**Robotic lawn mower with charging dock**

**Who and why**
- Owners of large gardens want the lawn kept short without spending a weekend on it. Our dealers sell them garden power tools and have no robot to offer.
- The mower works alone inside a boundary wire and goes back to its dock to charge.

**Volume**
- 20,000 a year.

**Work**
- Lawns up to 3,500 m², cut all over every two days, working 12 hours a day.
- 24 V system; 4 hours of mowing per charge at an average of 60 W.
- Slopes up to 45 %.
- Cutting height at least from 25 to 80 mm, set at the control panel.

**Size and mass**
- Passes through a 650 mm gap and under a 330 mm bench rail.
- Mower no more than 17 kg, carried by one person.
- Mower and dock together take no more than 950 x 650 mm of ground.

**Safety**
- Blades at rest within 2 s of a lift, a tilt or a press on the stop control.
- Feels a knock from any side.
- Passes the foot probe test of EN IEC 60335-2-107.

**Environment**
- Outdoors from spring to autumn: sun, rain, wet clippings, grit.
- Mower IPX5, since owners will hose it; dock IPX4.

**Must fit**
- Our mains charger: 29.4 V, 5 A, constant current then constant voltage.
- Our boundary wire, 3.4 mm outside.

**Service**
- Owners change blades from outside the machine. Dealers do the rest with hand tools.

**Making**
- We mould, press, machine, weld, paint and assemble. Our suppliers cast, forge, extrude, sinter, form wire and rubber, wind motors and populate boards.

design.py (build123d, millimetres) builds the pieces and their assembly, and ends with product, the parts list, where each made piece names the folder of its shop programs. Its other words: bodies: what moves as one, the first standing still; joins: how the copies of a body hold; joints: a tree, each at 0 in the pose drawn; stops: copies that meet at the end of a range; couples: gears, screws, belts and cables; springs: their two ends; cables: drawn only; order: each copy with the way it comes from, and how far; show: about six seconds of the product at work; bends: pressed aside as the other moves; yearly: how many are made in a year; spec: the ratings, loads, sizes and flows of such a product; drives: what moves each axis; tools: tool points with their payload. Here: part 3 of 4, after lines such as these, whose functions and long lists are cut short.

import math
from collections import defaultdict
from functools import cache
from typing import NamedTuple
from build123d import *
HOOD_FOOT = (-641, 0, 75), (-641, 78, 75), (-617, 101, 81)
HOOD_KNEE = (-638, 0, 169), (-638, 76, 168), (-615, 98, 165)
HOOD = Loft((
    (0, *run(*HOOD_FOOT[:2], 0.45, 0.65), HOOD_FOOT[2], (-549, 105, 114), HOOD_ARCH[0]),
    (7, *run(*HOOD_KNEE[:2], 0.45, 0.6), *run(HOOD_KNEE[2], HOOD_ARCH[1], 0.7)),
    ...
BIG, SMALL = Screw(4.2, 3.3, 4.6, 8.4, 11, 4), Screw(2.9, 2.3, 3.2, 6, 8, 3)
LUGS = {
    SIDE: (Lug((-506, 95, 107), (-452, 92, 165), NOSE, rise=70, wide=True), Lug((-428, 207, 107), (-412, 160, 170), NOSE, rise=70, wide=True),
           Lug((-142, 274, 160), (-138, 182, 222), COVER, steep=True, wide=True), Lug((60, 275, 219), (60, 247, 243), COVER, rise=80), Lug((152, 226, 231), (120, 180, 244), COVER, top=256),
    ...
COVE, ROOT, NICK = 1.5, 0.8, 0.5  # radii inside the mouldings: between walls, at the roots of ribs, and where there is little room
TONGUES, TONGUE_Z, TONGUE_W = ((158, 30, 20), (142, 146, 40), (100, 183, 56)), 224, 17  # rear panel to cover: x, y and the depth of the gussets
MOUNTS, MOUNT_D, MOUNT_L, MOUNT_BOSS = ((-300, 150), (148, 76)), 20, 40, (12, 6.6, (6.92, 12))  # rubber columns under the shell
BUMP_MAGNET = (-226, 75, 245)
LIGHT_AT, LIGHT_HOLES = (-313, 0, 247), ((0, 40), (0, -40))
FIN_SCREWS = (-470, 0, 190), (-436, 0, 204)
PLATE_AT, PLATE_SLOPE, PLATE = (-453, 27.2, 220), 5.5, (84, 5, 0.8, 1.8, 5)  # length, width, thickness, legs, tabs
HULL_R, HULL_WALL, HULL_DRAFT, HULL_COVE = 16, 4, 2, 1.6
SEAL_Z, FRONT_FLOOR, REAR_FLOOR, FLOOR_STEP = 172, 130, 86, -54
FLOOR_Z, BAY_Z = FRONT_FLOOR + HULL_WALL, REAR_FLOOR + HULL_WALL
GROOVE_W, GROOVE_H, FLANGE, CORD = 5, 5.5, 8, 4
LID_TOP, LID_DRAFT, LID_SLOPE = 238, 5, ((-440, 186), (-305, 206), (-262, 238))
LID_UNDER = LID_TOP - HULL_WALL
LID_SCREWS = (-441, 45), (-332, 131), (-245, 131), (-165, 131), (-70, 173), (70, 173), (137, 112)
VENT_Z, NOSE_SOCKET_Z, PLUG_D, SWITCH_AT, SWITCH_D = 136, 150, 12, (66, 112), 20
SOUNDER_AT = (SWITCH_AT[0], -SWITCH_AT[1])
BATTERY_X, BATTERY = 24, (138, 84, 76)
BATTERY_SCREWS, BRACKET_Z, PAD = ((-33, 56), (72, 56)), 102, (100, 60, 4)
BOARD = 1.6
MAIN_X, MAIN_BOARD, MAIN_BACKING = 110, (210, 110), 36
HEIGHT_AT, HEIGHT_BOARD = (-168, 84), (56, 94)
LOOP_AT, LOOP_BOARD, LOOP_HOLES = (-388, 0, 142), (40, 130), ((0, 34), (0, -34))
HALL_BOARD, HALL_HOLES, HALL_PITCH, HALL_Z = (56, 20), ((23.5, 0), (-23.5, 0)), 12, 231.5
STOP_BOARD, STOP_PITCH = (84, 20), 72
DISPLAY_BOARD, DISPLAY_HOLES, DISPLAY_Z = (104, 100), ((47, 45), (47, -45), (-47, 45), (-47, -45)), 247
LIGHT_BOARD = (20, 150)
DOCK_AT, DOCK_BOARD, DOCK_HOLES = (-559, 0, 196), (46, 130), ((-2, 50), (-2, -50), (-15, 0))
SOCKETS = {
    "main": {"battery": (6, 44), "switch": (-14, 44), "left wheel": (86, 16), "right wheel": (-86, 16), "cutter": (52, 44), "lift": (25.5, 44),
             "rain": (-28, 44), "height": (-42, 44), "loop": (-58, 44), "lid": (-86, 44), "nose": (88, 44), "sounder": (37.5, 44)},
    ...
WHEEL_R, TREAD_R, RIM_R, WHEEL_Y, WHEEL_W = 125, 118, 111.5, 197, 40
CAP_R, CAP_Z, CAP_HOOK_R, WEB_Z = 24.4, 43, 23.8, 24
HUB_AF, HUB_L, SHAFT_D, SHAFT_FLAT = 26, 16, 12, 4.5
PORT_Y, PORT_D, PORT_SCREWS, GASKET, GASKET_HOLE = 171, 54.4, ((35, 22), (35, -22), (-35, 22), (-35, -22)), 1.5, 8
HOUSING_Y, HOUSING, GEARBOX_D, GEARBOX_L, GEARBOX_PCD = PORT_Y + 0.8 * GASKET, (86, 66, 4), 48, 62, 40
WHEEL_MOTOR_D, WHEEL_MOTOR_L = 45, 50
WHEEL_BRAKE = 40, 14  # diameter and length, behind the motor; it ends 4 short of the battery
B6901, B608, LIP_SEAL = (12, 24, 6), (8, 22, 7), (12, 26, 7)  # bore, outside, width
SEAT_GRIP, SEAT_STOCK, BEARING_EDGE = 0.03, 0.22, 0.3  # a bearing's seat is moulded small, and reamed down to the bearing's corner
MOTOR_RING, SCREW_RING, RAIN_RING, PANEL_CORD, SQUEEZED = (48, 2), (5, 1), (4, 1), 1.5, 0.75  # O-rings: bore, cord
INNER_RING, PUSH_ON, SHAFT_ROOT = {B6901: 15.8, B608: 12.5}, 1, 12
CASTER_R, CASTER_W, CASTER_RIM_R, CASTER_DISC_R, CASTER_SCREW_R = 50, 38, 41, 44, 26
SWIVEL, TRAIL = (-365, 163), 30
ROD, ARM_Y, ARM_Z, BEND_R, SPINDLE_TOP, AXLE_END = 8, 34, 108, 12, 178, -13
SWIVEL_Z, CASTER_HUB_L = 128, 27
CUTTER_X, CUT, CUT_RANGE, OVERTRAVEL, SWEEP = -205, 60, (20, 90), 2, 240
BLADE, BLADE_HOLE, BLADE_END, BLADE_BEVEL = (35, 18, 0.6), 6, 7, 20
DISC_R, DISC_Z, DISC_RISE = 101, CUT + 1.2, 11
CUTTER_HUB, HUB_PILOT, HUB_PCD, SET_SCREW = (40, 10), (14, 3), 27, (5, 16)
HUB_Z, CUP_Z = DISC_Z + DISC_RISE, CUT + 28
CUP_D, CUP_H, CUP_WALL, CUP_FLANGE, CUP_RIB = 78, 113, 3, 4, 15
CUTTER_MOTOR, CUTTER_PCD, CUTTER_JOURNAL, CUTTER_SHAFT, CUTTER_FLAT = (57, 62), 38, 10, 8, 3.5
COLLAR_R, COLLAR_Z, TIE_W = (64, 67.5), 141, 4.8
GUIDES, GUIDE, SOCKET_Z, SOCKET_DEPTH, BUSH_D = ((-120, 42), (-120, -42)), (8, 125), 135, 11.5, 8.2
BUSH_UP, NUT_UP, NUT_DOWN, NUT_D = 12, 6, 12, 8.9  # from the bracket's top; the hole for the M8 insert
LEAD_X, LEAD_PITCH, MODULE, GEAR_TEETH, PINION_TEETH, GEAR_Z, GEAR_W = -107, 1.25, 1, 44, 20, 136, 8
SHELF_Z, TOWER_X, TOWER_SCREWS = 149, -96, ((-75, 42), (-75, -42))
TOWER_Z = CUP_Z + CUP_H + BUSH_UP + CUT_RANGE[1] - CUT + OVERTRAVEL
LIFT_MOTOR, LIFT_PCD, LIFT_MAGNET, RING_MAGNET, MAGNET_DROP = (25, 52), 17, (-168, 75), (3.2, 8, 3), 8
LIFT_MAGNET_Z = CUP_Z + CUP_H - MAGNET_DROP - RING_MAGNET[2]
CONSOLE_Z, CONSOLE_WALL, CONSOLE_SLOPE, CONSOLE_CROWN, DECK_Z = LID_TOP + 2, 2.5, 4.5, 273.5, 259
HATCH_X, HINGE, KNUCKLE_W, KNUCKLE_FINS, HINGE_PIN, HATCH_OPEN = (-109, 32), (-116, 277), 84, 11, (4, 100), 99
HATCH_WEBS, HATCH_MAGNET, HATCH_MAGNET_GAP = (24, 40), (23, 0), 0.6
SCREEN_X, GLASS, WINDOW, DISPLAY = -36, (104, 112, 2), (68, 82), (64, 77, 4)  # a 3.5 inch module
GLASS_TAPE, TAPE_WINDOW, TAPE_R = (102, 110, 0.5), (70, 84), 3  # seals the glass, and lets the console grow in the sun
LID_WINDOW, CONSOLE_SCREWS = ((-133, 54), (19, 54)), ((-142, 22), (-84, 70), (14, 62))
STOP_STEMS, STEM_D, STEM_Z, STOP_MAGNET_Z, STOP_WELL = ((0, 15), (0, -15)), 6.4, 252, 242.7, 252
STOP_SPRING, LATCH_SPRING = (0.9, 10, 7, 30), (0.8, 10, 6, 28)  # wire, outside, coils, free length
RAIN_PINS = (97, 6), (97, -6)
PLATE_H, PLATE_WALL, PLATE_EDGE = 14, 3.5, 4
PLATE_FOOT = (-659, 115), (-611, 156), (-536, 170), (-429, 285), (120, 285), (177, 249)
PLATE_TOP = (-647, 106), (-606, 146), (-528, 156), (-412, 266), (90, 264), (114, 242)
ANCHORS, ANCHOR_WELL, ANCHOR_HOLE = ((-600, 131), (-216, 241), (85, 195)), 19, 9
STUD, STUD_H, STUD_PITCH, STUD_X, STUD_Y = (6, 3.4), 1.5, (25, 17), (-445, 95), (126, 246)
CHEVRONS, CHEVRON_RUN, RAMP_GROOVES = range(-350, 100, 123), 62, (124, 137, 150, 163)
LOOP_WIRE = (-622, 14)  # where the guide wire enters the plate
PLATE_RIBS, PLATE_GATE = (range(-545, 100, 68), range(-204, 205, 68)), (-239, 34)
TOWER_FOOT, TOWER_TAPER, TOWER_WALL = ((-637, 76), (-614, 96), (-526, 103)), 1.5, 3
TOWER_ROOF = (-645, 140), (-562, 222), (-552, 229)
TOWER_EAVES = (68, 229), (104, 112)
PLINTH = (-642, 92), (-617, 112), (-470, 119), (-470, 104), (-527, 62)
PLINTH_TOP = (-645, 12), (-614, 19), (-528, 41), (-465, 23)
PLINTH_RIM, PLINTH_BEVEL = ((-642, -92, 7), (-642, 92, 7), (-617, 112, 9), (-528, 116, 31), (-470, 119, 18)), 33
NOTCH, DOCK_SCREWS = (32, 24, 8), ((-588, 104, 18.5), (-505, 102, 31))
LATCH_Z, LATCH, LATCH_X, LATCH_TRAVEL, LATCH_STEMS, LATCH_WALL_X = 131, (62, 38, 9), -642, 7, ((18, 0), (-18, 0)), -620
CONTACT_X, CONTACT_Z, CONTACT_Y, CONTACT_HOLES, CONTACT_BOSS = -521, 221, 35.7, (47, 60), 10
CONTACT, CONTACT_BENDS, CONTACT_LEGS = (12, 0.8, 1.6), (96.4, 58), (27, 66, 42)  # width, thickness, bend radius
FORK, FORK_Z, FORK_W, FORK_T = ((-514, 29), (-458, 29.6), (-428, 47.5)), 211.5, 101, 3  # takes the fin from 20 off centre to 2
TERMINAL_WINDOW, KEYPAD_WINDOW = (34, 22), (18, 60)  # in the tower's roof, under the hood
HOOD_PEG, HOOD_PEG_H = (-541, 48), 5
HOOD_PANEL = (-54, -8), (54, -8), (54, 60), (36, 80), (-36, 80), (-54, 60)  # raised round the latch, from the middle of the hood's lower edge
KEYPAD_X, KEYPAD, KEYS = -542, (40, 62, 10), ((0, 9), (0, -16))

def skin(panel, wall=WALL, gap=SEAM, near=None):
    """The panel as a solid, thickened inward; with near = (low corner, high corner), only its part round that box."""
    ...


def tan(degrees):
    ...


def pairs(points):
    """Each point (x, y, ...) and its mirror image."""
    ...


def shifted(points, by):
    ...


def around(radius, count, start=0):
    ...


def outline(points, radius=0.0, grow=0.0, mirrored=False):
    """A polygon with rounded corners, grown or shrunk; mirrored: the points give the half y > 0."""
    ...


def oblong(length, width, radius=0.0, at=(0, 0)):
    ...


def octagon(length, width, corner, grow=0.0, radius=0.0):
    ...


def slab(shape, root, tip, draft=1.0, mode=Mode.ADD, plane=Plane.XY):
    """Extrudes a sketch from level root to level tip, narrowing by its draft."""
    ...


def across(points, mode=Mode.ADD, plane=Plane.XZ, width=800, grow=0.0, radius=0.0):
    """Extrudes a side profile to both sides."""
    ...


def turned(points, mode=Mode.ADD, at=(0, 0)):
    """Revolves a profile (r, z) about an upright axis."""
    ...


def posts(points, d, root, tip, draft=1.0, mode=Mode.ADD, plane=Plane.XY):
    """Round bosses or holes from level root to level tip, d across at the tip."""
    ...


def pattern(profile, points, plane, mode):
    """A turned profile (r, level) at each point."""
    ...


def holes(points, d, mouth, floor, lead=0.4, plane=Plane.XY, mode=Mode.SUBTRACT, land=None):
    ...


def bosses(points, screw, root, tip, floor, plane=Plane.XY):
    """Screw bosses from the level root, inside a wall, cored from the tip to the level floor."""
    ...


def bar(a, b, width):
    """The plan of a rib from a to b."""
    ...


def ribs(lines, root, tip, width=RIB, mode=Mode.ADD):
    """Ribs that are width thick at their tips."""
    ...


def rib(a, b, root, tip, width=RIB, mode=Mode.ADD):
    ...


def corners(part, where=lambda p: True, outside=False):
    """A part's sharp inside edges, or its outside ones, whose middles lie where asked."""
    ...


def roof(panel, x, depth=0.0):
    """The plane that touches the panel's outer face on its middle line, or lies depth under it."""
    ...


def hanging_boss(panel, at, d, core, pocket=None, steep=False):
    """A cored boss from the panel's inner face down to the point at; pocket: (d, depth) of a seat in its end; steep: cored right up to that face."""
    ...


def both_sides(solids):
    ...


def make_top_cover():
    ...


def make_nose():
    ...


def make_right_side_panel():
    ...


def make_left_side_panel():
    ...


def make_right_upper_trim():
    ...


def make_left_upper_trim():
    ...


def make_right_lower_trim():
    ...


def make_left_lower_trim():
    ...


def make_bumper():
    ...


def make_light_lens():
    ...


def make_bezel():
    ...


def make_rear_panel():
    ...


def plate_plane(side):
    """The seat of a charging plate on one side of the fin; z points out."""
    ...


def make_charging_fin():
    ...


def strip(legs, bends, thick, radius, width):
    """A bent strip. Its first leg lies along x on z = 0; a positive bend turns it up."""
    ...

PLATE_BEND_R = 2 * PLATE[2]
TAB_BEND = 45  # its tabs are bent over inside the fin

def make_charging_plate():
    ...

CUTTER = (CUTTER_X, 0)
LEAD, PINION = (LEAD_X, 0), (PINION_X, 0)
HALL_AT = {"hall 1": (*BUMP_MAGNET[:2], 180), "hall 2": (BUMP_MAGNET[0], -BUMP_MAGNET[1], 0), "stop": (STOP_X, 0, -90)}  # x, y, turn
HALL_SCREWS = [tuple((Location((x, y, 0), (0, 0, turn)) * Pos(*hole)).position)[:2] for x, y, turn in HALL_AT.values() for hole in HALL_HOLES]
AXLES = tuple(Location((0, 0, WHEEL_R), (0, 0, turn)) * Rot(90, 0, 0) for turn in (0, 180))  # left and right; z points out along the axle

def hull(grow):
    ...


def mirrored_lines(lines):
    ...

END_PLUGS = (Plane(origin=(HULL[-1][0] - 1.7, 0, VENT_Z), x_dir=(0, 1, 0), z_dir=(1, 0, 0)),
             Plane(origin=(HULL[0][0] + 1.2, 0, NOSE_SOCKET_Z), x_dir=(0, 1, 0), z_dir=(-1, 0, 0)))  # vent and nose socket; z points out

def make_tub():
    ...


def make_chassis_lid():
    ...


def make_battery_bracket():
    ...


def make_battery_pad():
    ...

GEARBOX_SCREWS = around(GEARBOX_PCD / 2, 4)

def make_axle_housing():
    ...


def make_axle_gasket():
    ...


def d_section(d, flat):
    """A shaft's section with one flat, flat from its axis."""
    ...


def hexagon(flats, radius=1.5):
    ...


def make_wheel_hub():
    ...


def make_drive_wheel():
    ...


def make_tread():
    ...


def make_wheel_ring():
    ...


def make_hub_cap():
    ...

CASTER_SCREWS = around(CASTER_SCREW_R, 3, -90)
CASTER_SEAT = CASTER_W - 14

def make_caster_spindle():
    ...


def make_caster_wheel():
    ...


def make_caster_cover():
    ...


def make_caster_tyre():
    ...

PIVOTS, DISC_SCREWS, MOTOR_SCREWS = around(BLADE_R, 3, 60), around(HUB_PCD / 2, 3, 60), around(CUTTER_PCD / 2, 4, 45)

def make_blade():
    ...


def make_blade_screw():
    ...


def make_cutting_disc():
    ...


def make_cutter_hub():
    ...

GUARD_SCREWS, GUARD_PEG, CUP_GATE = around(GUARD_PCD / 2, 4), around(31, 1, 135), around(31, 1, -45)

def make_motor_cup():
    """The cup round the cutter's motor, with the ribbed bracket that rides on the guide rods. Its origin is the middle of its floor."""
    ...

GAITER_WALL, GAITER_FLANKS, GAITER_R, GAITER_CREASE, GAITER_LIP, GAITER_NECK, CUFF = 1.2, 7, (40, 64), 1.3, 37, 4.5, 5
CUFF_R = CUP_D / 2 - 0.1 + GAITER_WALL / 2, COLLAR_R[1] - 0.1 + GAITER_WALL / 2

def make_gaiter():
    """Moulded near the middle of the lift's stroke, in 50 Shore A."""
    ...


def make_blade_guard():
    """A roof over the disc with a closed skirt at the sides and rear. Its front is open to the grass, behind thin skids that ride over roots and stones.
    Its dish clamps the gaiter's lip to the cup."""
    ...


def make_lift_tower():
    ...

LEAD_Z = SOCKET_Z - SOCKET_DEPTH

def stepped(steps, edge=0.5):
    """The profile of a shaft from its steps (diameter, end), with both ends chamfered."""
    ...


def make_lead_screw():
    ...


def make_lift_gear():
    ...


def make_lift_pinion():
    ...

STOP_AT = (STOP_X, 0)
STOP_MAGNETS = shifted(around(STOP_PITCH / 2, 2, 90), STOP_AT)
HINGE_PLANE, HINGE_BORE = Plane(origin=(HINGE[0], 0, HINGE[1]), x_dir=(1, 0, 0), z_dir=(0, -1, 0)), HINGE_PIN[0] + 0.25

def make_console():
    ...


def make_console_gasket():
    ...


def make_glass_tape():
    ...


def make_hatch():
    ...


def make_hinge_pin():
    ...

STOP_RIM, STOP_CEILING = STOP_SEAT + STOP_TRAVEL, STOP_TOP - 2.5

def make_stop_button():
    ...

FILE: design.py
def coil(spring, length):
    with BuildPart() as tube:
        posts([(0, 0)], spring[1], 0, length, 0)
        holes([(0, 0)], spring[1] - 2 * spring[0], length, 0, 0)
    return tube.part


def make_stop_spring():
    return coil(STOP_SPRING, STOP_CEILING - STOP_WELL)


# ---------------------------------------------------------------- Dock
def plate_block(inset):
    top, edge = -inset, PLATE_EDGE - PLATE_H
    with BuildPart() as block:
        slab(outline(PLATE_FOOT, 12, -inset * 1.2, True), -PLATE_H, edge - inset * 0.7, 2)
        loft([block.faces().sort_by(Axis.Z)[-1], Plane.XY.offset(top) * outline(PLATE_TOP, 12, -inset * 0.5, True)], ruled=True)
    return block.part


def studs():
    """The grip studs' places: staggered rows in the two wheel lanes, clear of ribs and anchor wells."""
    (dx, dy), places = STUD_PITCH, []
    for row, y in enumerate(range(STUD_Y[1], STUD_Y[0], -dy)):
        for x in range(STUD_X[0] + row % 2 * dx // 2, STUD_X[1], dx):
            on_rib = any(abs(x - start - (y - STUD_Y[0]) * CHEVRON_RUN / (STUD_Y[1] - STUD_Y[0])) < 9 for start in CHEVRONS)
            under_wheel = abs(x) < 22 or abs(x - SWIVEL[0] - TRAIL) < 16 and abs(y - SWIVEL[1]) < 24
            if y < STUD_Y[1] + 8 + 1.3 * (x + 390) and not on_rib and not under_wheel and all(math.dist((x, y), well) > 17 for well in ANCHORS):
                places.append((x, y))
    return pairs(places)


def make_dock_plate():
    under, run_out = -PLATE_WALL, CHEVRON_RUN / (STUD_Y[1] - STUD_Y[0])
    with BuildPart() as grooves:  # across the ramp and its corners, and down its middle
        slab(Sketch([oblong(6.6, 600, at=(x, 0)).face() for x in RAMP_GROOVES]), 0, -PLATE_H, 5)
        slab(bar((RAMP_GROOVES[0], 0), (PLATE_FOOT[-1][0] - 4, 0), 5), 0, -PLATE_H, 5)
        add(plate_block(0).moved(Pos(0, 0, -1.2)), mode=Mode.SUBTRACT)
        split(bisect_by=Plane.XY.offset(PLATE_EDGE - PLATE_H + 0.2), keep=Keep.TOP)
    with BuildPart() as channel:  # the hollow underside
        add(plate_block(PLATE_WALL))
        slab(outline(PLATE_TOP, 12, -5, True), 0, -PLATE_H, 1, Mode.SUBTRACT)
    with BuildPart() as cells:
        slab(outline(PLATE_TOP, 12, -7.6, True), -PLATE_H, under)
        ribs([*(((x, -290), (x, 290)) for x in PLATE_RIBS[0]), *(((-665, y), (180, y)) for y in PLATE_RIBS[1])], under + 1, -PLATE_H, mode=Mode.SUBTRACT)
    with BuildPart() as stud:
        slab(oblong(*STUD), 0, STUD_H, 35)
    with BuildPart() as plate:
        add(plate_block(0))
        add([grooves.part, channel.part, cells.part], mode=Mode.SUBTRACT)
        posts(pairs(ANCHORS), ANCHOR_WELL + 4, under + 1, -11, 8)
        with BuildPart(mode=Mode.SUBTRACT):
            pattern([(0, 1), (ANCHOR_WELL / 2 + 0.2, 1), (ANCHOR_WELL / 2 - 1, -7.5), (ANCHOR_HOLE / 2 + 0.1, -7.5), (ANCHOR_HOLE / 2, -11), (0, -11)], pairs(ANCHORS), Plane.XY, Mode.ADD)
            holes(pairs(DOCK_SCREWS), BIG.clear, 0, under, 0, mode=Mode.ADD)
            slab(oblong(16, 6, at=(PLATE_FOOT[0][0], 0)), -PLATE_H, PLATE_EDGE - PLATE_H + 0.5, 3)  # way out for the boundary wire
            holes(pairs([LOOP_WIRE]), 6, 0, under, 0, mode=Mode.ADD)
            rib((PLATE_TOP[0][0] + 3, 0), (PLATE_TOP[-1][0] - 3, 0), -PLATE_H, under - 3, 6.4)  # groove for the guide wire
            slab(oblong(8, 7, at=(PLATE_TOP[0][0] + 6, -LOOP_WIRE[1])), -PLATE_H, under - 3, 3)
        with BuildPart(mode=Mode.PRIVATE) as chevrons:
            lines = [((x - 50 * run_out, STUD_Y[0] - 50), (x + CHEVRON_RUN + 10 * run_out, STUD_Y[1] + 10)) for x in CHEVRONS]
            slab(Sketch([bar(a, b, 5).face() for a, b in mirrored_lines(lines)]), 0, STUD_H, 45)
            posts([PLATE_GATE], 5.6, 0, STUD_H, 10)
        add([chevrons.part, *(Location((x, y, 0), (0, 0, math.copysign(60, y))) * stud.part for x, y in studs())])
    return plate.part


def column(inset):
    with BuildPart() as block:
        slab(outline(TOWER_FOOT, 0 if inset else 5, -inset, True), 0, 240, TOWER_TAPER)
        across([(-650, -10), (-650, TOWER_ROOF[0][1] - 5), *TOWER_ROOF[1:], (-500, TOWER_ROOF[-1][1]), (-500, -10)], Mode.INTERSECT, grow=-inset)
        across([(-110, -10), (110, -10), (110, TOWER_EAVES[1][1] - 5), (TOWER_EAVES[0][0], TOWER_EAVES[0][1] + 0.5), (-TOWER_EAVES[0][0], TOWER_EAVES[0][1] + 0.5), (-110, TOWER_EAVES[1][1] - 5)], Mode.INTERSECT, Plane.YZ, 1400, -inset)
        with BuildPart(mode=Mode.SUBTRACT):  # niche for the latch, with a floor that drains
            floor = LATCH_Z - LATCH[1] / 2 - 4 - inset
            slab(oblong(60 + 2 * inset, LATCH[0] + 12 + 2 * inset, at=(LATCH_WALL_X - 29, 0)), 190, floor - 5, 1)
            split(bisect_by=Plane(origin=(LATCH_WALL_X, 0, floor), z_dir=(-tan(4), 0, 1)), keep=Keep.TOP)
        if not inset:
            fillet(corners(block.part), COVE)
    return block.part


def plinth(inset):
    """The tower's flared foot, with two wings that brace it on the plate."""
    with BuildPart() as block:
        slab(outline(PLINTH, 0, -inset, True), 0, 42, 5)
        across([(PLINTH_TOP[0][0], -10), *PLINTH_TOP, (PLINTH_TOP[-1][0], -10)], Mode.INTERSECT, grow=-inset)
        for a, b in zip(PLINTH_RIM, PLINTH_RIM[1:]):
            along = Vector(b) - Vector(a)
            rise = Vector(along.Y, -along.X).normalized() + Vector(0, 0, tan(PLINTH_BEVEL))
            up = rise.cross(along)
            for side in (1, -1):
                split(bisect_by=Plane(origin=(a[0], side * a[1], a[2]), z_dir=(up.X, side * up.Y, up.Z)).offset(-inset), keep=Keep.BOTTOM)
    return block.part


LATCH_PLANE = Plane(origin=(LATCH_X, 0, LATCH_Z), x_dir=(0, -1, 0), z_dir=(-1, 0, 0))  # on the button's face; z points out
LATCH_SKIN, LATCH_BACK = 2.5, LATCH_X - LATCH_WALL_X  # levels on that plane
LATCH_RETAINER = LATCH_BACK - TOWER_WALL - 0.3
CONTACT_PLANE = Plane(origin=(CONTACT_X, 0, CONTACT_Z), x_dir=(0, 1, 0), z_dir=(1, 0, 0))
CONTACT_SCREWS = [(side * y, 0) for side in (1, -1) for y in CONTACT_HOLES]
CONTACT_LEADS, KEYPAD_LEAD = [(side * 58, -37) for side in (1, -1)], (KEYPAD_X, 0)
TERMINALS = [(DOCK_AT[0] + x, -y) for x, y in (SOCKETS["dock"]["supply"], SOCKETS["dock"]["boundary"])]


@cache
def tower_body():
    with BuildPart() as room:
        for block in (column(TOWER_WALL), plinth(TOWER_WALL)):
            add(block.fillet(0.4 * TOWER_WALL, corners(block, lambda p: p.Z > 1, outside=True)))
    with BuildPart() as tower:
        add([column(0), plinth(0)])
        fillet(corners(tower.part, lambda p: p.X < TOWER_FOOT[0][0] + 7 and p.Z < LATCH_Z / 2), ROOT)
        add(room.part, mode=Mode.SUBTRACT)
        with BuildPart(mode=Mode.SUBTRACT):  # cable entry
            slab(oblong(30, NOTCH[0] + 2, at=(PLINTH[0][0] + 4, 0)), 0, NOTCH[1], 3)
            fillet(faces().sort_by(Axis.Z)[-1].edges().filter_by(Axis.X), NOTCH[2])
        # Bosses for the plate's screws, and for the board
        with BuildPart():
            for x, y, floor in pairs(DOCK_SCREWS):
                bosses([(x, y)], BIG, floor + 8, 0, floor)
            add(plinth(1), mode=Mode.INTERSECT)
        with BuildPart():
            for x, y in shifted(DOCK_HOLES, DOCK_AT):
                under = TOWER_ROOF[1][1] + x - TOWER_ROOF[1][0] - 4.2
                bosses([(x, y)], SMALL, under + 6, DOCK_AT[2], under - 1.5)
            add(column(1), mode=Mode.INTERSECT)
        posts(pairs([HOOD_PEG]), 6, TOWER_ROOF[2][1] - 1, TOWER_ROOF[2][1] + HOOD_PEG_H)
        with BuildPart(mode=Mode.SUBTRACT):  # windows to the keypad's plug and the screw terminals, each of these with a slot for a cable tie
            slab(oblong(*KEYPAD_WINDOW, 3, KEYPAD_LEAD), TOWER_ROOF[2][1], TOWER_ROOF[2][1] - TOWER_WALL, 2)
            for x, y in TERMINALS:
                slab(oblong(*TERMINAL_WINDOW, 3, (x - 8, y)), 225, 175, 1)
                slab(oblong(4, 9, 1, (x - 31, y)), 190, 168, 1)
    return tower.part


def fork():
    """The flared guide under the contacts, which centres the mower by its fin."""
    root, (tip, mouth), depth = TOWER_FOOT[-1][0] - 7, FORK[-1], 22
    lean = 2 * (tip - root) * tan(0.5)
    with BuildPart() as guide:
        for side in (1, -1):
            slab(oblong(1.6 + lean, depth + lean, at=(side * (FORK_W / 2 - 1.4), FORK_Z - depth / 2)), root, tip, 0.5, plane=Plane.YZ)
        across([(root, FORK_Z), (root, FORK_Z - depth), (tip - 4, FORK_Z - 1), (tip - 4, FORK_Z)], Mode.INTERSECT)
        slab(oblong(FORK_W + lean, FORK_T + lean, at=(0, FORK_Z)), root, tip, 0.5, plane=Plane.YZ)
        slab(outline([*FORK, (tip + 5, mouth)], mirrored=True), FORK_Z + 5, FORK_Z - 5, 0, Mode.SUBTRACT)
    return guide.part


def make_dock_tower():
    guide = fork()
    with BuildPart() as tower:
        add([tower_body(), guide])
        fillet(corners(tower.part, lambda p: abs(p.Z - FORK_Z) < 25 and TOWER_FOOT[-1][0] - 6 < p.X and abs(p.Y) < FORK_W / 2 + 1), NICK)
        # Guides of the latch and bosses of the contacts
        posts(LATCH_STEMS, 11, LATCH_BACK - 1, -LATCH_SKIN - LATCH_TRAVEL, plane=LATCH_PLANE)
        posts(LATCH_STEMS, 6.3, -LATCH_SKIN - LATCH_TRAVEL, LATCH_BACK - 6, 0.8, Mode.SUBTRACT, LATCH_PLANE)
        posts([(0, 0)], 14, LATCH_BACK - 1, LATCH_BACK + 3, plane=LATCH_PLANE)
        posts([(0, 0)], LATCH_SPRING[1] + 0.6, LATCH_BACK + 3, LATCH_BACK + 0.5, 1, Mode.SUBTRACT, LATCH_PLANE)
        bosses(CONTACT_SCREWS, SMALL, -CONTACT_BOSS - 2, 0, -CONTACT_BOSS, CONTACT_PLANE)
        posts(CONTACT_LEADS, 6, 0, -CONTACT_BOSS - 6, 1, Mode.SUBTRACT, CONTACT_PLANE)
    return tower.part


def latch_face(grow):
    w, h, corner = LATCH[0] / 2, LATCH[1] / 2, LATCH[2]
    return outline([(-w, h), (-w, corner - h), (corner - w, -h), (w - corner, -h), (w, corner - h), (w, h)], 3, grow)


KEYPAD_SEAT = 0.8
HOOD_FRONT = Plane(origin=HOOD_FOOT[0], x_dir=(0, -1, 0), z_dir=(HOOD_FOOT[0][2] - HOOD_KNEE[0][2], 0, HOOD_KNEE[0][0] - HOOD_FOOT[0][0]))


@cache
def hood_body():
    with BuildPart() as hood:
        add([skin(HOOD, gap=0), *both_sides([hanging_boss(HOOD, (*HOOD_PEG, TOWER_ROOF[2][1]), 10.4, 6.4)])])  # sockets for the tower's pegs
        slab(outline(HOOD_PANEL), -0.5, 1.2, 68, plane=HOOD_FRONT)
        split(bisect_by=Plane.XY.offset(HOOD_FOOT[0][2] + 0.3), keep=Keep.TOP)
        slab(octagon(*KEYPAD, grow=0.6), 2, -KEYPAD_SEAT, 6, Mode.SUBTRACT, roof(HOOD, KEYPAD_X))
        posts([KEYPAD_LEAD], 12, 250, 230, 1, Mode.SUBTRACT)  # passes the keypad's plug
    return hood.part


def make_dock_hood():
    with BuildPart() as hood:
        add(hood_body(), clean=False)
        slab(latch_face(0.6), 0, -8, 1, Mode.SUBTRACT, LATCH_PLANE)
    return hood.part


def make_latch_button():
    with BuildPart() as button:  # z = 0 is its face
        slab(latch_face(0), -8, 0, 2)
        slab(latch_face(-2.2), -8, -LATCH_SKIN, 2, Mode.SUBTRACT)
        fillet(corners(button.part), ROOT)
        for k in (-1, 0, 1):
            slab(oblong(LATCH[0] - 18, 4, 1.9, (0, 7 * k - 1)), 0, 1, 30)  # grip ribs
        posts(LATCH_STEMS, 5.8, -LATCH_SKIN, LATCH_RETAINER - 4, 0.6)
        holes(LATCH_STEMS, 3, LATCH_RETAINER - 4, -LATCH_SKIN, 0, land=0)
        posts([(0, 0)], 7.6, -LATCH_SKIN, -LATCH_SKIN - 4)
        holes([(0, 0)], 4.2, -LATCH_SKIN - 4, -LATCH_SKIN, 0)
    return button.part


LATCH_SPRING_L = -LATCH_SKIN - LATCH_BACK - 0.5


def make_latch_spring():
    return coil(LATCH_SPRING, LATCH_SPRING_L)


CONTACT_START = CONTACT_Y + CONTACT_LEGS[0] + 2  # how far from the middle the contact's foot begins
CONTACT_PIERCE = [(CONTACT_START - y, 0) for y in CONTACT_HOLES]


def make_dock_contact():
    width, thick, radius = CONTACT
    leaf = strip(CONTACT_LEGS, (180 - CONTACT_BENDS[0], CONTACT_BENDS[1]), thick, radius, width)
    with BuildPart() as contact:
        add(leaf)
        holes(CONTACT_PIERCE, SMALL.clear, thick, 0, 0)
    return contact.part


# ---------------------------------------------------------------- Circuit boards
def board(size, screws=()):
    with BuildPart() as bare:
        slab(oblong(*size), 0, BOARD, 0)
        if screws:
            holes(screws, SMALL.clear, BOARD, 0, 0)
    return bare.part


def make_main_board():
    return board(MAIN_BOARD)


def make_height_board():
    return board(HEIGHT_BOARD)


def make_loop_board():
    return board(LOOP_BOARD, LOOP_HOLES)


def make_hall_board():
    return board(HALL_BOARD, HALL_HOLES)


def make_stop_board():
    return board(STOP_BOARD, HALL_HOLES)


def make_display_board():
    return board(DISPLAY_BOARD, DISPLAY_HOLES)


def make_light_board():
    return board(LIGHT_BOARD, LIGHT_HOLES)


def make_dock_board():
    return board(DOCK_BOARD, DOCK_HOLES)


# ---------------------------------------------------------------- Standard parts
def lathed(profile):
    with BuildPart() as part:
        turned(profile)
    return part.part


def ring(inside, outside, high, low=0.0):
    return lathed([(inside / 2, low), (outside / 2, low), (outside / 2, high), (inside / 2, high)])


def tapping_screw(d, length):
    head, high = {BIG.d: (8, 3.49), SMALL.d: (5.5, 2.41)}[d]
    with BuildPart() as screw:
        turned([(0, -length), (0.1 * d, -length), (d / 2, 0.8 * d - length), (d / 2, 0), (head / 2, 0), (head / 2, 0.58 * high), (0.325 * head, high), (0, high)])
        slab(hexagon(0.6 * d, 0), high, high / 2, 0, Mode.SUBTRACT)
    return screw.part


def machine_screw(d, length):
    head, high = {3: (5.6, 2.4), 4: (7.6, 2.2), 6: (10.5, 3.3)}[d]
    with BuildPart() as screw:
        turned([(0, -length), (0.39 * d, -length), (d / 2, 0.11 * d - length), (d / 2, 0), (head / 2, 0), (head / 2, 0.15 * high), (0.45 * head, 0.4 * high), (0.22 * head, high), (0, high)])
        slab(hexagon(0.45 * d, 0), high, high / 2, 0, Mode.SUBTRACT)
    return screw.part


def set_screw(d, length):
    return lathed([(0, -length), (0.38 * d, -length), (d / 2, 0.12 * d - length), (d / 2, 0), (0, 0)])


def dowel(d, length):
    return lathed(stepped(((d, length),), d / 10))


def magnet(d):
    return lathed(stepped(((d, 3),), 0.15))


def insert(d, length):
    return ring(d, d + 1, 0, -length)


def inner_ring(size):
    return ring(size[0], INNER_RING[size], size[2])


def outer_ring(size):
    inside, outside, width, edge = INNER_RING[size] / 2, size[1] / 2, size[2], BEARING_EDGE + 0.1
    return lathed([(inside, 0), (outside - edge, 0), (outside, edge), (outside, width - edge), (outside - edge, width), (inside, width)])


def lock_nut(d):
    flats, body, high = {4: (7, 3.2, 5), 8: (13, 6.8, 9.2)}[d]
    with BuildPart() as nut:
        slab(hexagon(flats, 0), 0, body, 0)
        posts([(0, 0)], 0.8 * flats, body, high, 16)
        holes([(0, 0)], d, high, 0, 0)
    return nut.part


def o_ring(bore, cord):
    with BuildPart() as part:
        Torus((bore + cord) / 2, cord / 2)
    return part.part


def push_on_washer(d):
    return ring(d - 0.04, 1.9 * d, PUSH_ON)


def make_shaft_collar():
    with BuildPart() as collar:
        turned([(ROD / 2, 0), (8, 0), (8, 7.5), (6, 7.5), (6, 8), (ROD / 2, 8)])
        holes([(0, 4)], 4, 8, 0, 0, Plane.YZ)
    return collar.part


# ---------------------------------------------------------------- Bought units; a motor's face is z = 0 and its shaft points up
def motor_case(steps, pilot, shaft, taps, d, depth):
    """steps: (diameter, length) from the face back."""
    with BuildPart() as case:
        back = 0
        for size, length in steps:
            posts([(0, 0)], size, back, back - length, 0)
            back -= length
        posts([(0, 0)], pilot, 0, 2, 0)
        holes([(0, 0)], shaft + 0.06, 2, -SHAFT_ROOT, 0)
        holes(taps, d, 0, -depth, 0)
    return case.part


def motor_shaft(d, end, flat, start, stud=0):
    """A shaft with a flat from start to its end, and an M8 stud beyond."""
    with BuildPart() as shaft:
        posts([(0, 0)], d, -SHAFT_ROOT, start, 0)
        slab(d_section(d, flat), start, end, 0)
        if stud:
            turned([(0, end), (4, end), (4, end + stud - 0.7), (3.3, end + stud), (0, end + stud)])
    return shaft.part


LIFT_SCREWS = around(LIFT_PCD / 2, 2, 90)
HUB_Y = WHEEL_Y + WEB_Z - 3.5 - HUB_L
STUD_AT, STUD_L = HUB_Y + HUB_L - 0.3 - HOUSING_Y, 17
CUTTER_FACE, LIFT_FACE = CUP_Z + CUP_WALL, SHELF_Z + BIG.seat
CUTTER_SHOULDER, CUTTER_END, CUTTER_TAP = CUTTER_FACE - HUB_Z - CUTTER_HUB[1], CUTTER_FACE - HUB_Z + HUB_PILOT[1] - 0.4, 11


def make_wheel_motor():
    return motor_case(((GEARBOX_D, GEARBOX_L), (WHEEL_MOTOR_D, WHEEL_MOTOR_L), WHEEL_BRAKE), 21, SHAFT_D, GEARBOX_SCREWS, 4, 8)


def make_wheel_shaft():
    return motor_shaft(SHAFT_D, STUD_AT, SHAFT_FLAT, HUB_Y - HOUSING_Y, STUD_L)


def make_cutter_motor():
    return motor_case((CUTTER_MOTOR,), 25, CUTTER_JOURNAL, MOTOR_SCREWS, 4, 7)


def make_cutter_shaft():
    """The hub is drawn against its shoulder by a screw in its end, and driven by the flat."""
    with BuildPart() as shaft:
        slab(d_section(CUTTER_SHAFT, CUTTER_FLAT), CUTTER_SHOULDER, CUTTER_END, 0)
        turned(stepped(((CUTTER_SHAFT, CUTTER_END),)), Mode.INTERSECT)
        posts([(0, 0)], CUTTER_JOURNAL, -SHAFT_ROOT, CUTTER_SHOULDER, 0)
        holes([(0, 0)], 4, CUTTER_END, CUTTER_END - CUTTER_TAP, 0)
    return shaft.part


def make_lift_motor():
    return motor_case((LIFT_MOTOR,), 7, 4, LIFT_SCREWS, 3, 5)


def make_lift_shaft():
    return motor_shaft(4, LIFT_FACE - GEAR_Z - 0.5, 1.5, LIFT_FACE - GEAR_Z - GEAR_W)


def plain(shape, low, high):
    with BuildPart() as part:
        slab(shape, low, high, 0)
    return part.part


def make_battery():
    return plain(oblong(*BATTERY[:2], 6), 0, BATTERY[2])


def make_cover_glass():
    return plain(oblong(*GLASS[:2], 4), 0, GLASS[2])


def make_display():
    return plain(oblong(*DISPLAY[:2]), -DISPLAY[2], 0)


def make_keypad():
    with BuildPart() as keypad:
        slab(octagon(*KEYPAD), 0, KEYPAD_SEAT, 0)
        for key, shape in zip(KEYS, (hexagon(17, 0), octagon(18, 14, 3))):
            slab(shape.moved(Pos(*key)), KEYPAD_SEAT, KEYPAD_SEAT + 0.7, 30)
    return keypad.part


def make_seal_cord():
    with BuildPart() as cord:
        path = hull(GROOVE_W / 2).wire()
        sweep(Face(Wire.make_circle(CORD / 2, Plane(path @ 0, z_dir=path % 0))), path)
    return cord.part


def make_shell_mount():
    """A rubber buffer with an M6 nut below and an M6 stud above."""
    r, length = MOUNT_D / 2, MOUNT_L
    return lathed([(0, 10), (3, 10), (3, 0), (r, 0), (r, 4), (r - 3, length / 2), (r, length - 4), (r, length), (3, length), (3, length + 9.4), (2.4, length + 10), (0, length + 10)])


def make_gaiter_tie():
    r = CUFF_R[1] + GAITER_WALL / 2 - 0.15
    return ring(2 * r, 2 * r + 2.4, TIE_W)


PANEL_GRIP, NUT_H, PANEL_SEAT = 3.9, 3, SQUEEZED * PANEL_CORD
SOCKET_END, PLUG_AT = 12, (19, 16)  # the nose socket's spigot; where the plug's lead leaves: from the wall, to the side


def panel_head(d):
    """The underside of a panel fitting's head, with the groove for its O-ring."""
    rim = d / 2 + 1.3 * PANEL_CORD
    return (d / 2, PANEL_SEAT), (rim, PANEL_SEAT), (rim, 0), (d / 2 + 3, 0)


M12_STEM = (0, -8.5), (PLUG_D / 2 - 0.5, -8.5), (PLUG_D / 2, -8), *panel_head(PLUG_D), (PLUG_D / 2 + 3, 4)


def make_vent():
    return lathed([*M12_STEM, (7, 5.5), (0, 5.5)])


def make_nose_socket():
    return lathed([*M12_STEM, (PLUG_D / 2, 4), (PLUG_D / 2, SOCKET_END), (0, SOCKET_END)])


def make_nose_plug():
    with BuildPart() as plug:  # z = 0 is the wall
        turned([(PLUG_D / 2, 4), (7.5, 4), (7.5, 14), (6, 15), (6, 23), (5, 24), (0, 24), (0, SOCKET_END + 0.5), (PLUG_D / 2, SOCKET_END + 0.5)])
        posts([(0, PLUG_AT[0])], 7.6, 0, -PLUG_AT[1], 0, plane=Plane.YZ)
    return plug.part


def panel_nut(d):
    with BuildPart() as nut:
        slab(hexagon(d + 4, 0), 0, NUT_H, 0)
        holes([(0, 0)], d, NUT_H, 0, 0)
    return nut.part


def make_main_switch():
    return lathed([(0, -22), (SWITCH_D / 2 - 1, -22), (SWITCH_D / 2, -18), *panel_head(SWITCH_D), (SWITCH_D / 2 + 3, 2.5), (8.5, 2.5), (7.5, 6.5), (0, 6.5)])


def make_sounder():
    return lathed([(0, -22), (SWITCH_D / 2 - 1, -22), (SWITCH_D / 2, -18), *panel_head(SWITCH_D), (SWITCH_D / 2 + 3, 7), (3, 7), (3, 4), (0, 4)])


# ---------------------------------------------------------------- Assembly
DOCKED = Pos(0, 0, PLATE_H)  # the mower's frame, on the dock's plate
DOWN = Rot(180, 0, 0)


def at(points, z=None, turn=Location(), frame=DOCKED):
    """A place at each point, on level z or on the point's own."""
    return [frame * Pos(p[0], p[1], p[2] if z is None else z) * turn for p in points]


def each(frames, points, z, turn=Location()):
    return [place for frame in frames for place in at(points, z, turn, frame)]


def lug_screws(screw):
    """The panel that each screw of this size holds, and the screw's place."""
    return [(panel, side, at([(size.eye[0], side * size.eye[1])], size.eye[2] - screw.seat, DOWN)[0]) for panel, sizes in LUGS.items() for size in sizes if size.screw is screw for side in (1, -1)]


MIDDLE = [(0, 0)]
DRIVES = [DOCKED * axle for axle in AXLES]
SWIVELS = at([(SWIVEL[0], -SWIVEL[1]), SWIVEL], 0)
CASTERS = each(SWIVELS, [(TRAIL, CASTER_W / 2)], CASTER_R, Rot(90, 0, 0))
SPINDLE, CRADLE = DOCKED * Pos(*CUTTER), DOCKED * Pos(*PINION) * Rot(0, 0, 180 / PINION_TEETH)
BLADES = [SPINDLE * Location((x, y, 0), (0, 0, math.degrees(math.atan2(y, x)))) for x, y in PIVOTS]
STOP_PLACE, LATCH_PLACE = DOCKED * Pos(*STOP_AT), DOCKED * LATCH_PLANE.location
TAB_TURN = math.radians(TAB_BEND)
TAB_REACH = (PLATE[4] * math.sin(TAB_TURN) + (PLATE[2] + PLATE_BEND_R) * (1 - math.cos(TAB_TURN)), PLATE[4] * math.cos(TAB_TURN) + (PLATE[2] + PLATE_BEND_R) * math.sin(TAB_TURN))  # inward, down
PLATES = [DOCKED * plate_plane(side).location * Pos(PLATE[0] / 2 - TAB_REACH[0], 0, -PLATE[3] - PLATE_BEND_R - TAB_REACH[1]) * Rot(0, TAB_BEND - 90, 0) for side in (-1, 1)]
CONTACTS = [DOCKED * Plane(origin=(CONTACT_X, side * CONTACT_START, CONTACT_Z), x_dir=(0, -side, 0), z_dir=(1, 0, 0)).location for side in (-1, 1)]
END_PLACES, FLOOR_PLACES = [DOCKED * plane.location for plane in END_PLUGS], at([SWITCH_AT, SOUNDER_AT], REAR_FLOOR, DOWN)
# The boards, with their parts on the side +z
BOARDS = {
    "main": Plane(origin=(MAIN_X + BOARD / 2, 0, BAY_Z + MAIN_BOARD[1] / 2), x_dir=(0, -1, 0), z_dir=(-1, 0, 0)).location,
    "height": Plane(origin=(HEIGHT_AT[0], HEIGHT_AT[1] + BOARD / 2, FLOOR_Z + HEIGHT_BOARD[1] / 2), x_dir=(1, 0, 0), z_dir=(0, -1, 0)).location,
    "loop": Pos(*LOOP_AT),
    "display": Pos(SCREEN_X, 0, DISPLAY_Z) * DOWN,
    "light": Pos(*LIGHT_AT) * DOWN,
    "dock": Pos(*DOCK_AT) * DOWN,
    **{name: Location((x, y, HALL_Z - BOARD), (0, 0, turn)) for name, (x, y, turn) in HALL_AT.items()},
}

if __name__ == "__main__":
    big_13, big_16, small_8, small_9 = tapping_screw(BIG.d, 13), tapping_screw(BIG.d, 16), tapping_screw(SMALL.d, 8), tapping_screw(SMALL.d, 9.5)
    m3_8, m4_8, m4_10, m4_12, m6_12 = machine_screw(3, 8), machine_screw(4, 8), machine_screw(4, 10), machine_screw(4, 12), machine_screw(6, 12)
    gasket, housing, wheel_motor, wheel_shaft, wheel_hub = make_axle_gasket(), make_axle_housing(), make_wheel_motor(), make_wheel_shaft(), make_wheel_hub()
    wheel, tread, wheel_ring, hub_cap, wheel_nut = make_drive_wheel(), make_tread(), make_wheel_ring(), make_hub_cap(), lock_nut(8)
    axle_inner, axle_outer, swivel_inner, swivel_outer, lip_seal = inner_ring(B6901), outer_ring(B6901), inner_ring(B608), outer_ring(B608), ring(*LIP_SEAL)
    spindle, caster, caster_cover, tyre, collar = make_caster_spindle(), make_caster_wheel(), make_caster_cover(), make_caster_tyre(), make_shaft_collar()

    blade, blade_screw, blade_insert, guide, hall_board = make_blade(), make_blade_screw(), insert(4, 8), dowel(*GUIDE), make_hall_board()
    mount, mount_insert, magnet_6, magnet_8, nut_4 = make_shell_mount(), insert(6, 12), magnet(6), magnet(8), lock_nut(4)
    washer_4, washer_8, retainer_6, retainer_8 = ring(4.3, 12, 1), ring(8.4, 16, 1.6), push_on_washer(5.8), push_on_washer(ROD)
    charging_plate, contact, collar_screw = make_charging_plate(), make_dock_contact(), set_screw(4, 4)
    ring_4, ring_5, ring_12, ring_20 = o_ring(*RAIN_RING), o_ring(*SCREW_RING), o_ring(PLUG_D, PANEL_CORD), o_ring(SWITCH_D, PANEL_CORD)
    nut_12, nut_20 = panel_nut(PLUG_D), panel_nut(SWITCH_D)
    swivel_seats = [place * Pos(0, 0, z) for z in (SWIVEL_Z, SEAL_Z - B608[2]) for place in SWIVELS]
    assembly = Compound(children=[
        DOCKED * make_dock_plate(),  # Dock plate-1
        DOCKED * make_dock_tower(),  # Dock tower-1
        *[place * big_13 for place in at(pairs(DOCK_SCREWS), -PLATE_WALL, DOWN)],  # Dock screw
        DOCKED * BOARDS["dock"] * make_dock_board(),  # Dock board-1
        *[place * small_9 for place in at(shifted(DOCK_HOLES, DOCK_AT), DOCK_AT[2] - BOARD, DOWN)],  # Dock board screw
        *[place * contact for place in CONTACTS],  # Dock contact
        *[place * small_9 for place in at(CONTACT_SCREWS, CONTACT[1], frame=DOCKED * CONTACT_PLANE.location)],  # Contact screw
        LATCH_PLACE * make_latch_button(),  # Latch button-1
        LATCH_PLACE * Pos(0, 0, -LATCH_SKIN - LATCH_SPRING_L) * make_latch_spring(),  # Latch spring-1
        *[place * retainer_6 for place in at(LATCH_STEMS, LATCH_RETAINER, DOWN, LATCH_PLACE)],  # Latch retainer
        DOCKED * make_dock_hood(),  # Dock hood-1
        DOCKED * roof(HOOD, KEYPAD_X, KEYPAD_SEAT).location * make_keypad(),  # Keypad-1
        DOCKED * make_tub(),  # Tub-1
        END_PLACES[0] * make_vent(),  # Vent-1
        END_PLACES[1] * make_nose_socket(),  # Nose socket-1
        END_PLACES[1] * make_nose_plug(),  # Nose plug-1
        *[place * ring_12 for place in each(END_PLACES, MIDDLE, PANEL_SEAT / 2)],  # Wall O-ring
        *[place * nut_12 for place in each(END_PLACES, MIDDLE, -PANEL_GRIP - NUT_H)],  # Wall nut
        FLOOR_PLACES[0] * make_main_switch(),  # Main switch-1
        FLOOR_PLACES[1] * make_sounder(),  # Sounder-1
        *[place * ring_20 for place in each(FLOOR_PLACES, MIDDLE, PANEL_SEAT / 2)],  # Floor O-ring
        *[place * nut_20 for place in at([SWITCH_AT, SOUNDER_AT], BAY_Z)],  # Floor nut
        DOCKED * Pos(BATTERY_X, 0, BAY_Z) * make_battery(),  # Battery-1
        DOCKED * Pos(BATTERY_X - 5, 0, BAY_Z + BATTERY[2]) * make_battery_pad(),  # Battery pad-1
        DOCKED * make_battery_bracket(),  # Battery bracket-1
        *[place * big_13 for place in at(pairs(BATTERY_SCREWS), BRACKET_Z + BIG.seat)],  # Bracket screw
        DOCKED * BOARDS["main"] * make_main_board(),  # Main board-1
        DOCKED * BOARDS["height"] * make_height_board(),  # Height board-1
        DOCKED * BOARDS["loop"] * make_loop_board(),  # Loop board-1
        *[place * small_8 for place in at(shifted(LOOP_HOLES, LOOP_AT), LOOP_AT[2] + BOARD)],  # Loop board screw
        DOCKED * Pos(0, 0, SEAL_Z - GROOVE_H + CORD / 2) * make_seal_cord(),  # Seal cord-1
        DOCKED * make_chassis_lid(),  # Chassis lid-1
        *[place * big_16 for place in at(pairs(LID_SCREWS), SEAL_Z + HULL_WALL)],  # Lid screw
        *[DOCKED * BOARDS[f"hall {k}"] * hall_board for k in (1, 2)],  # Hall board
        DOCKED * BOARDS["stop"] * make_stop_board(),  # Stop board-1
        *[place * small_8 for place in at(HALL_SCREWS, HALL_Z - BOARD, DOWN)],  # Hall board screw
        *[place * m4_12 for place in at(RAIN_PINS, LID_TOP)],  # Rain electrode
        *[place * ring_4 for place in at(RAIN_PINS, LID_TOP - SQUEEZED * RAIN_RING[1] / 2)],  # Electrode O-ring
        *[place * nut_4 for place in at(RAIN_PINS, LID_UNDER, DOWN)],  # Electrode nut
        *[place * gasket for place in each(DRIVES, MIDDLE, PORT_Y)],  # Axle gasket
        *[place * housing for place in each(DRIVES, MIDDLE, HOUSING_Y)],  # Axle housing
        *[place * big_16 for place in each(DRIVES, PORT_SCREWS, HOUSING_Y + HOUSING[2])],  # Housing screw
        *[place * wheel_motor for place in each(DRIVES, MIDDLE, HOUSING_Y)],  # Wheel motor
        *[place * wheel_shaft for place in each(DRIVES, MIDDLE, HOUSING_Y)],  # Wheel shaft
        *[place * m4_10 for place in each(DRIVES, GEARBOX_SCREWS, HOUSING_Y + HOUSING[2])],  # Gearbox screw
        *[place * ring_5 for place in each(DRIVES, GEARBOX_SCREWS, HOUSING_Y + SQUEEZED * SCREW_RING[1] / 2)],  # Gearbox O-ring
        *[place * axle_outer for place in each(DRIVES, MIDDLE, HOUSING_Y + HOUSING[2])],  # Axle bearing outer ring
        *[place * axle_inner for place in each(DRIVES, MIDDLE, HOUSING_Y + HOUSING[2])],  # Axle bearing inner ring
        *[place * lip_seal for place in each(DRIVES, MIDDLE, HOUSING_Y + HOUSING[2] + B6901[2] + 0.3)],  # Lip seal
        *[place * wheel_hub for place in each(DRIVES, MIDDLE, HUB_Y)],  # Wheel hub
        *[place * wheel for place in each(DRIVES, MIDDLE, WHEEL_Y)],  # Drive wheel
        *[place * tread for place in each(DRIVES, MIDDLE, WHEEL_Y)],  # Tread
        *[place * wheel_ring for place in each(DRIVES, MIDDLE, WHEEL_Y)],  # Wheel ring
        *[place * washer_8 for place in each(DRIVES, MIDDLE, WHEEL_Y + WEB_Z)],  # Wheel washer
        *[place * wheel_nut for place in each(DRIVES, MIDDLE, WHEEL_Y + WEB_Z + 1.6)],  # Wheel nut
        *[place * hub_cap for place in each(DRIVES, MIDDLE, WHEEL_Y)],  # Hub cap
        *[place * swivel_outer for place in swivel_seats],  # Swivel bearing outer ring
        *[place * swivel_inner for place in swivel_seats],  # Swivel bearing inner ring
        *[place * spindle for place in SWIVELS],  # Caster spindle
        *[place * collar for place in each(SWIVELS, MIDDLE, SWIVEL_Z - 8)],  # Shaft collar
        *[place * collar_screw for place in each(SWIVELS, [(ROD / 2 + 4, 0)], SWIVEL_Z - 4, Rot(0, 90, 0))],  # Collar screw
        *[place * retainer_8 for place in each(SWIVELS, MIDDLE, SEAL_Z + 0.2)],  # Spindle retainer
        *[place * retainer_8 for z in (-0.3 - PUSH_ON, CASTER_HUB_L + 0.3) for place in each(CASTERS, MIDDLE, z)],  # Caster retainer
        *[place * caster for place in CASTERS],  # Caster wheel
        *[place * tyre for place in CASTERS],  # Caster tyre
        *[place * caster_cover for place in CASTERS],  # Caster cover
        *[place * small_9 for place in each(CASTERS, CASTER_SCREWS, CASTER_SEAT + SMALL.seat)],  # Caster screw
        *[place * guide for place in at(GUIDES, TOWER_Z + 3.5 - GUIDE[1])],  # Guide rod
        DOCKED * make_lift_tower(),  # Lift tower-1
        *[place * big_16 for place in at(TOWER_SCREWS, LIFT_FACE)],  # Tower screw
        DOCKED * Pos(*PINION, LIFT_FACE) * DOWN * make_lift_motor(),  # Lift motor-1
        CRADLE * Pos(0, 0, LIFT_FACE) * DOWN * make_lift_shaft(),  # Lift shaft-1
        *[place * m3_8 for place in at(shifted(LIFT_SCREWS, PINION), SHELF_Z, DOWN)],  # Lift motor screw
        CRADLE * Pos(0, 0, GEAR_Z) * make_lift_pinion(),  # Lift pinion-1
        DOCKED * Pos(*LEAD, GEAR_Z) * make_lift_gear(),  # Lift gear-1
        DOCKED * Pos(*LEAD, LEAD_Z) * make_lead_screw(),  # Lead screw-1
        DOCKED * Pos(*LEAD, CUP_Z + CUP_H + NUT_UP) * insert(8, 12),  # Lift nut-1
        SPINDLE * Pos(0, 0, CUP_Z) * make_motor_cup(),  # Motor cup-1
        DOCKED * Pos(*LIFT_MAGNET, LIFT_MAGNET_Z) * ring(*RING_MAGNET),  # Lift magnet-1
        DOCKED * Pos(*LIFT_MAGNET, LIFT_MAGNET_Z + RING_MAGNET[2]) * small_9,  # Magnet screw-1
        SPINDLE * Pos(0, 0, CUTTER_FACE - SQUEEZED * MOTOR_RING[1] / 2) * o_ring(*MOTOR_RING),  # Motor O-ring-1
        SPINDLE * make_gaiter(),  # Gaiter-1
        SPINDLE * Pos(0, 0, CUP_Z) * make_blade_guard(),  # Blade guard-1
        *[place * big_16 for place in at(GUARD_SCREWS, CUP_Z - BIG.seat, DOWN, SPINDLE)],  # Guard screw
        SPINDLE * Pos(0, 0, COLLAR_Z - 1 - TIE_W) * make_gaiter_tie(),  # Gaiter tie-1
        SPINDLE * Pos(0, 0, CUTTER_FACE) * DOWN * make_cutter_motor(),  # Cutter motor-1
        SPINDLE * Pos(0, 0, CUTTER_FACE) * DOWN * make_cutter_shaft(),  # Cutter shaft-1
        *[place * m4_8 for place in at(MOTOR_SCREWS, CUP_Z, DOWN, SPINDLE)],  # Cutter motor screw
        SPINDLE * Pos(0, 0, HUB_Z) * make_cutter_hub(),  # Cutter hub-1
        SPINDLE * Pos(0, 0, HUB_Z - HUB_PILOT[1]) * DOWN * washer_4,  # Hub washer-1
        SPINDLE * Pos(0, 0, HUB_Z - HUB_PILOT[1] - 1) * DOWN * m4_10,  # Hub screw-1
        SPINDLE * Location((CUTTER_FLAT + SET_SCREW[1], 0, HUB_Z + CUTTER_HUB[1] / 2), (0, 90, 0)) * set_screw(*SET_SCREW),  # Set screw-1
        SPINDLE * Pos(0, 0, DISC_Z) * make_cutting_disc(),  # Cutting disc-1
        *[place * m4_12 for place in at(DISC_SCREWS, HUB_Z - 3.5, DOWN, SPINDLE)],  # Disc screw
        *[place * blade_insert for place in each(BLADES, MIDDLE, DISC_Z, DOWN)],  # Blade insert
        *[place * blade_screw for place in each(BLADES, MIDDLE, DISC_Z, DOWN)],  # Blade screw
        *[place * blade for place in each(BLADES, MIDDLE, CUT - BLADE[2] / 2)],  # Blade
        DOCKED * Pos(0, 0, LID_TOP) * make_console_gasket(),  # Console gasket-1
        DOCKED * make_console(),  # Console-1
        *[place * big_16 for place in at(pairs(CONSOLE_SCREWS), LID_UNDER, DOWN)],  # Console screw
        DOCKED * Pos(SCREEN_X, 0, DECK_Z - GLASS[2] - GLASS_TAPE[2]) * make_glass_tape(),  # Glass tape-1
        DOCKED * Pos(SCREEN_X, 0, DECK_Z - GLASS[2]) * make_cover_glass(),  # Cover glass-1
        DOCKED * Pos(SCREEN_X, 0, DECK_Z - GLASS[2]) * make_display(),  # Display-1
        DOCKED * BOARDS["display"] * make_display_board(),  # Display board-1
        *[place * small_8 for place in at(shifted(DISPLAY_HOLES, (SCREEN_X, 0)), DISPLAY_Z - BOARD, DOWN)],  # Display board screw
        DOCKED * make_hatch(),  # Hatch-1
        *[DOCKED * Pos(*HATCH_MAGNET, z) * magnet_6 for z in (DECK_Z - 3, DECK_Z + HATCH_MAGNET_GAP)],  # Hatch magnet
        DOCKED * HINGE_PLANE.location * Pos(0, 0, -HINGE_PIN[1] / 2) * make_hinge_pin(),  # Hinge pin-1
        STOP_PLACE * make_stop_button(),  # Stop button-1
        STOP_PLACE * Pos(0, 0, STOP_WELL) * make_stop_spring(),  # Stop spring-1
        *[place * magnet_6 for place in at(STOP_MAGNETS, STOP_MAGNET_Z)],  # Stop magnet
        *[place * washer_4 for place in at(STOP_STEMS, STEM_Z, DOWN, STOP_PLACE)],  # Stop washer
        *[place * small_9 for place in at(STOP_STEMS, STEM_Z - 1, DOWN, STOP_PLACE)],  # Stop screw
        DOCKED * make_top_cover(),  # Top cover-1
        DOCKED * make_bezel(),  # Bezel-1
        DOCKED * make_light_lens(),  # Light lens-1
        DOCKED * BOARDS["light"] * make_light_board(),  # Light board-1
        *[place * small_8 for place in at(shifted(LIGHT_HOLES, LIGHT_AT), LIGHT_AT[2] - BOARD, DOWN)],  # Light board screw
        *[place * magnet_8 for place in at(pairs([BUMP_MAGNET]))],  # Bump magnet
        DOCKED * make_nose(),  # Nose-1
        DOCKED * make_charging_fin(),  # Charging fin-1
        *[place * Pos(0, 0, BIG.seat) * big_16 for place in at(FIN_SCREWS, turn=DOWN)],  # Fin screw
        *[place * charging_plate for place in PLATES],  # Charging plate
        DOCKED * make_left_upper_trim(),  # Left upper trim-1
        DOCKED * make_right_upper_trim(),  # Right upper trim-1
        DOCKED * make_left_lower_trim(),  # Left lower trim-1
        DOCKED * make_right_lower_trim(),  # Right lower trim-1
        DOCKED * make_left_side_panel(),  # Left side panel-1
        DOCKED * make_right_side_panel(),  # Right side panel-1
        DOCKED * make_bumper(),  # Bumper-1
        DOCKED * make_rear_panel(),  # Rear panel-1
        *[place * big_16 for place in at(pairs(TONGUES), TONGUE_Z - BIG.seat, DOWN)],  # Rear panel screw
        *[place * big_13 for _, _, place in lug_screws(BIG)],  # Shell screw
        *[place * small_9 for _, _, place in lug_screws(SMALL)],  # Trim screw
        *[place * mount_insert for place in at(pairs(MOUNTS), SEAL_Z + MOUNT_L, DOWN)],  # Mount insert
        *[place * mount for place in at(pairs(MOUNTS), SEAL_Z)],  # Shell mount
        *[place * m6_12 for place in at(pairs(MOUNTS), SEAL_Z - HULL_WALL, DOWN)],  # Mount screw
    ])

# ---------------------------------------------------------------- Product
GREY, DARK, BLACK, GREEN = "#c9ccd8 plastic", "#3a3a3c plastic", "#262628 plastic", "#8cd600 plastic"
MADE = {
    ("ASA", GREY): ("Top cover", "Dock hood"),
    ("ASA", DARK): ("Nose", "Left side panel", "Right side panel", "Bumper", "Rear panel", "Bezel", "Charging fin", "Hub cap"),
    ("ASA", GREEN): ("Left upper trim", "Right upper trim", "Left lower trim", "Right lower trim", "Wheel ring"),
    ("PC", "#f6f6f6 plastic"): ("Light lens",),
    ("PC-ABS", DARK): ("Console", "Hatch"),
    ("PC-ABS", "#e8291c plastic"): ("Stop button",),
    ("PP-GF30", BLACK): ("Tub", "Chassis lid", "Battery bracket", "Motor cup", "Dock plate", "Dock tower"),
    ("PP-GF30", DARK): ("Drive wheel",),
    ("PA6-GF30", BLACK): ("Axle housing", "Lift tower", "Blade guard", "Cutting disc"),
    ("PA6", BLACK): ("Caster wheel", "Caster cover"),
    ("acetal (POM)", "white plastic"): ("Lift gear", "Lift pinion"),
    ("acetal (POM)", GREEN): ("Latch button",),
    ("TPE", "black rubber"): ("Tread", "Caster tyre"),
    ("rubber EPDM", "black rubber"): ("Gaiter", "Axle gasket"),
    ("foam", "grey foam"): ("Battery pad",),
    ("foam", "black foam"): ("Console gasket", "Glass tape"),  # closed-cell EPDM sponge and acrylic foam tape
    ("sintered steel", "blackened steel"): ("Wheel hub",),
    ("stainless steel 304", "stainless steel"): ("Caster spindle", "Hinge pin", "Stop spring", "Latch spring"),
    ("stainless steel 420", "stainless steel"): ("Blade",),
    ("bolt steel 23MnB4", "zinc steel"): ("Blade screw",),
    ("cold-heading steel C10C", "zinc steel"): ("Lead screw",),
    ("aluminium 6061-T6", "aluminium"): ("Cutter hub",),
    ("phosphor bronze", "nickel"): ("Charging plate", "Dock contact"),
    ("FR4", "green"): ("Main board", "Height board", "Loop board", "Hall board", "Stop board", "Display board", "Light board", "Dock board"),
}
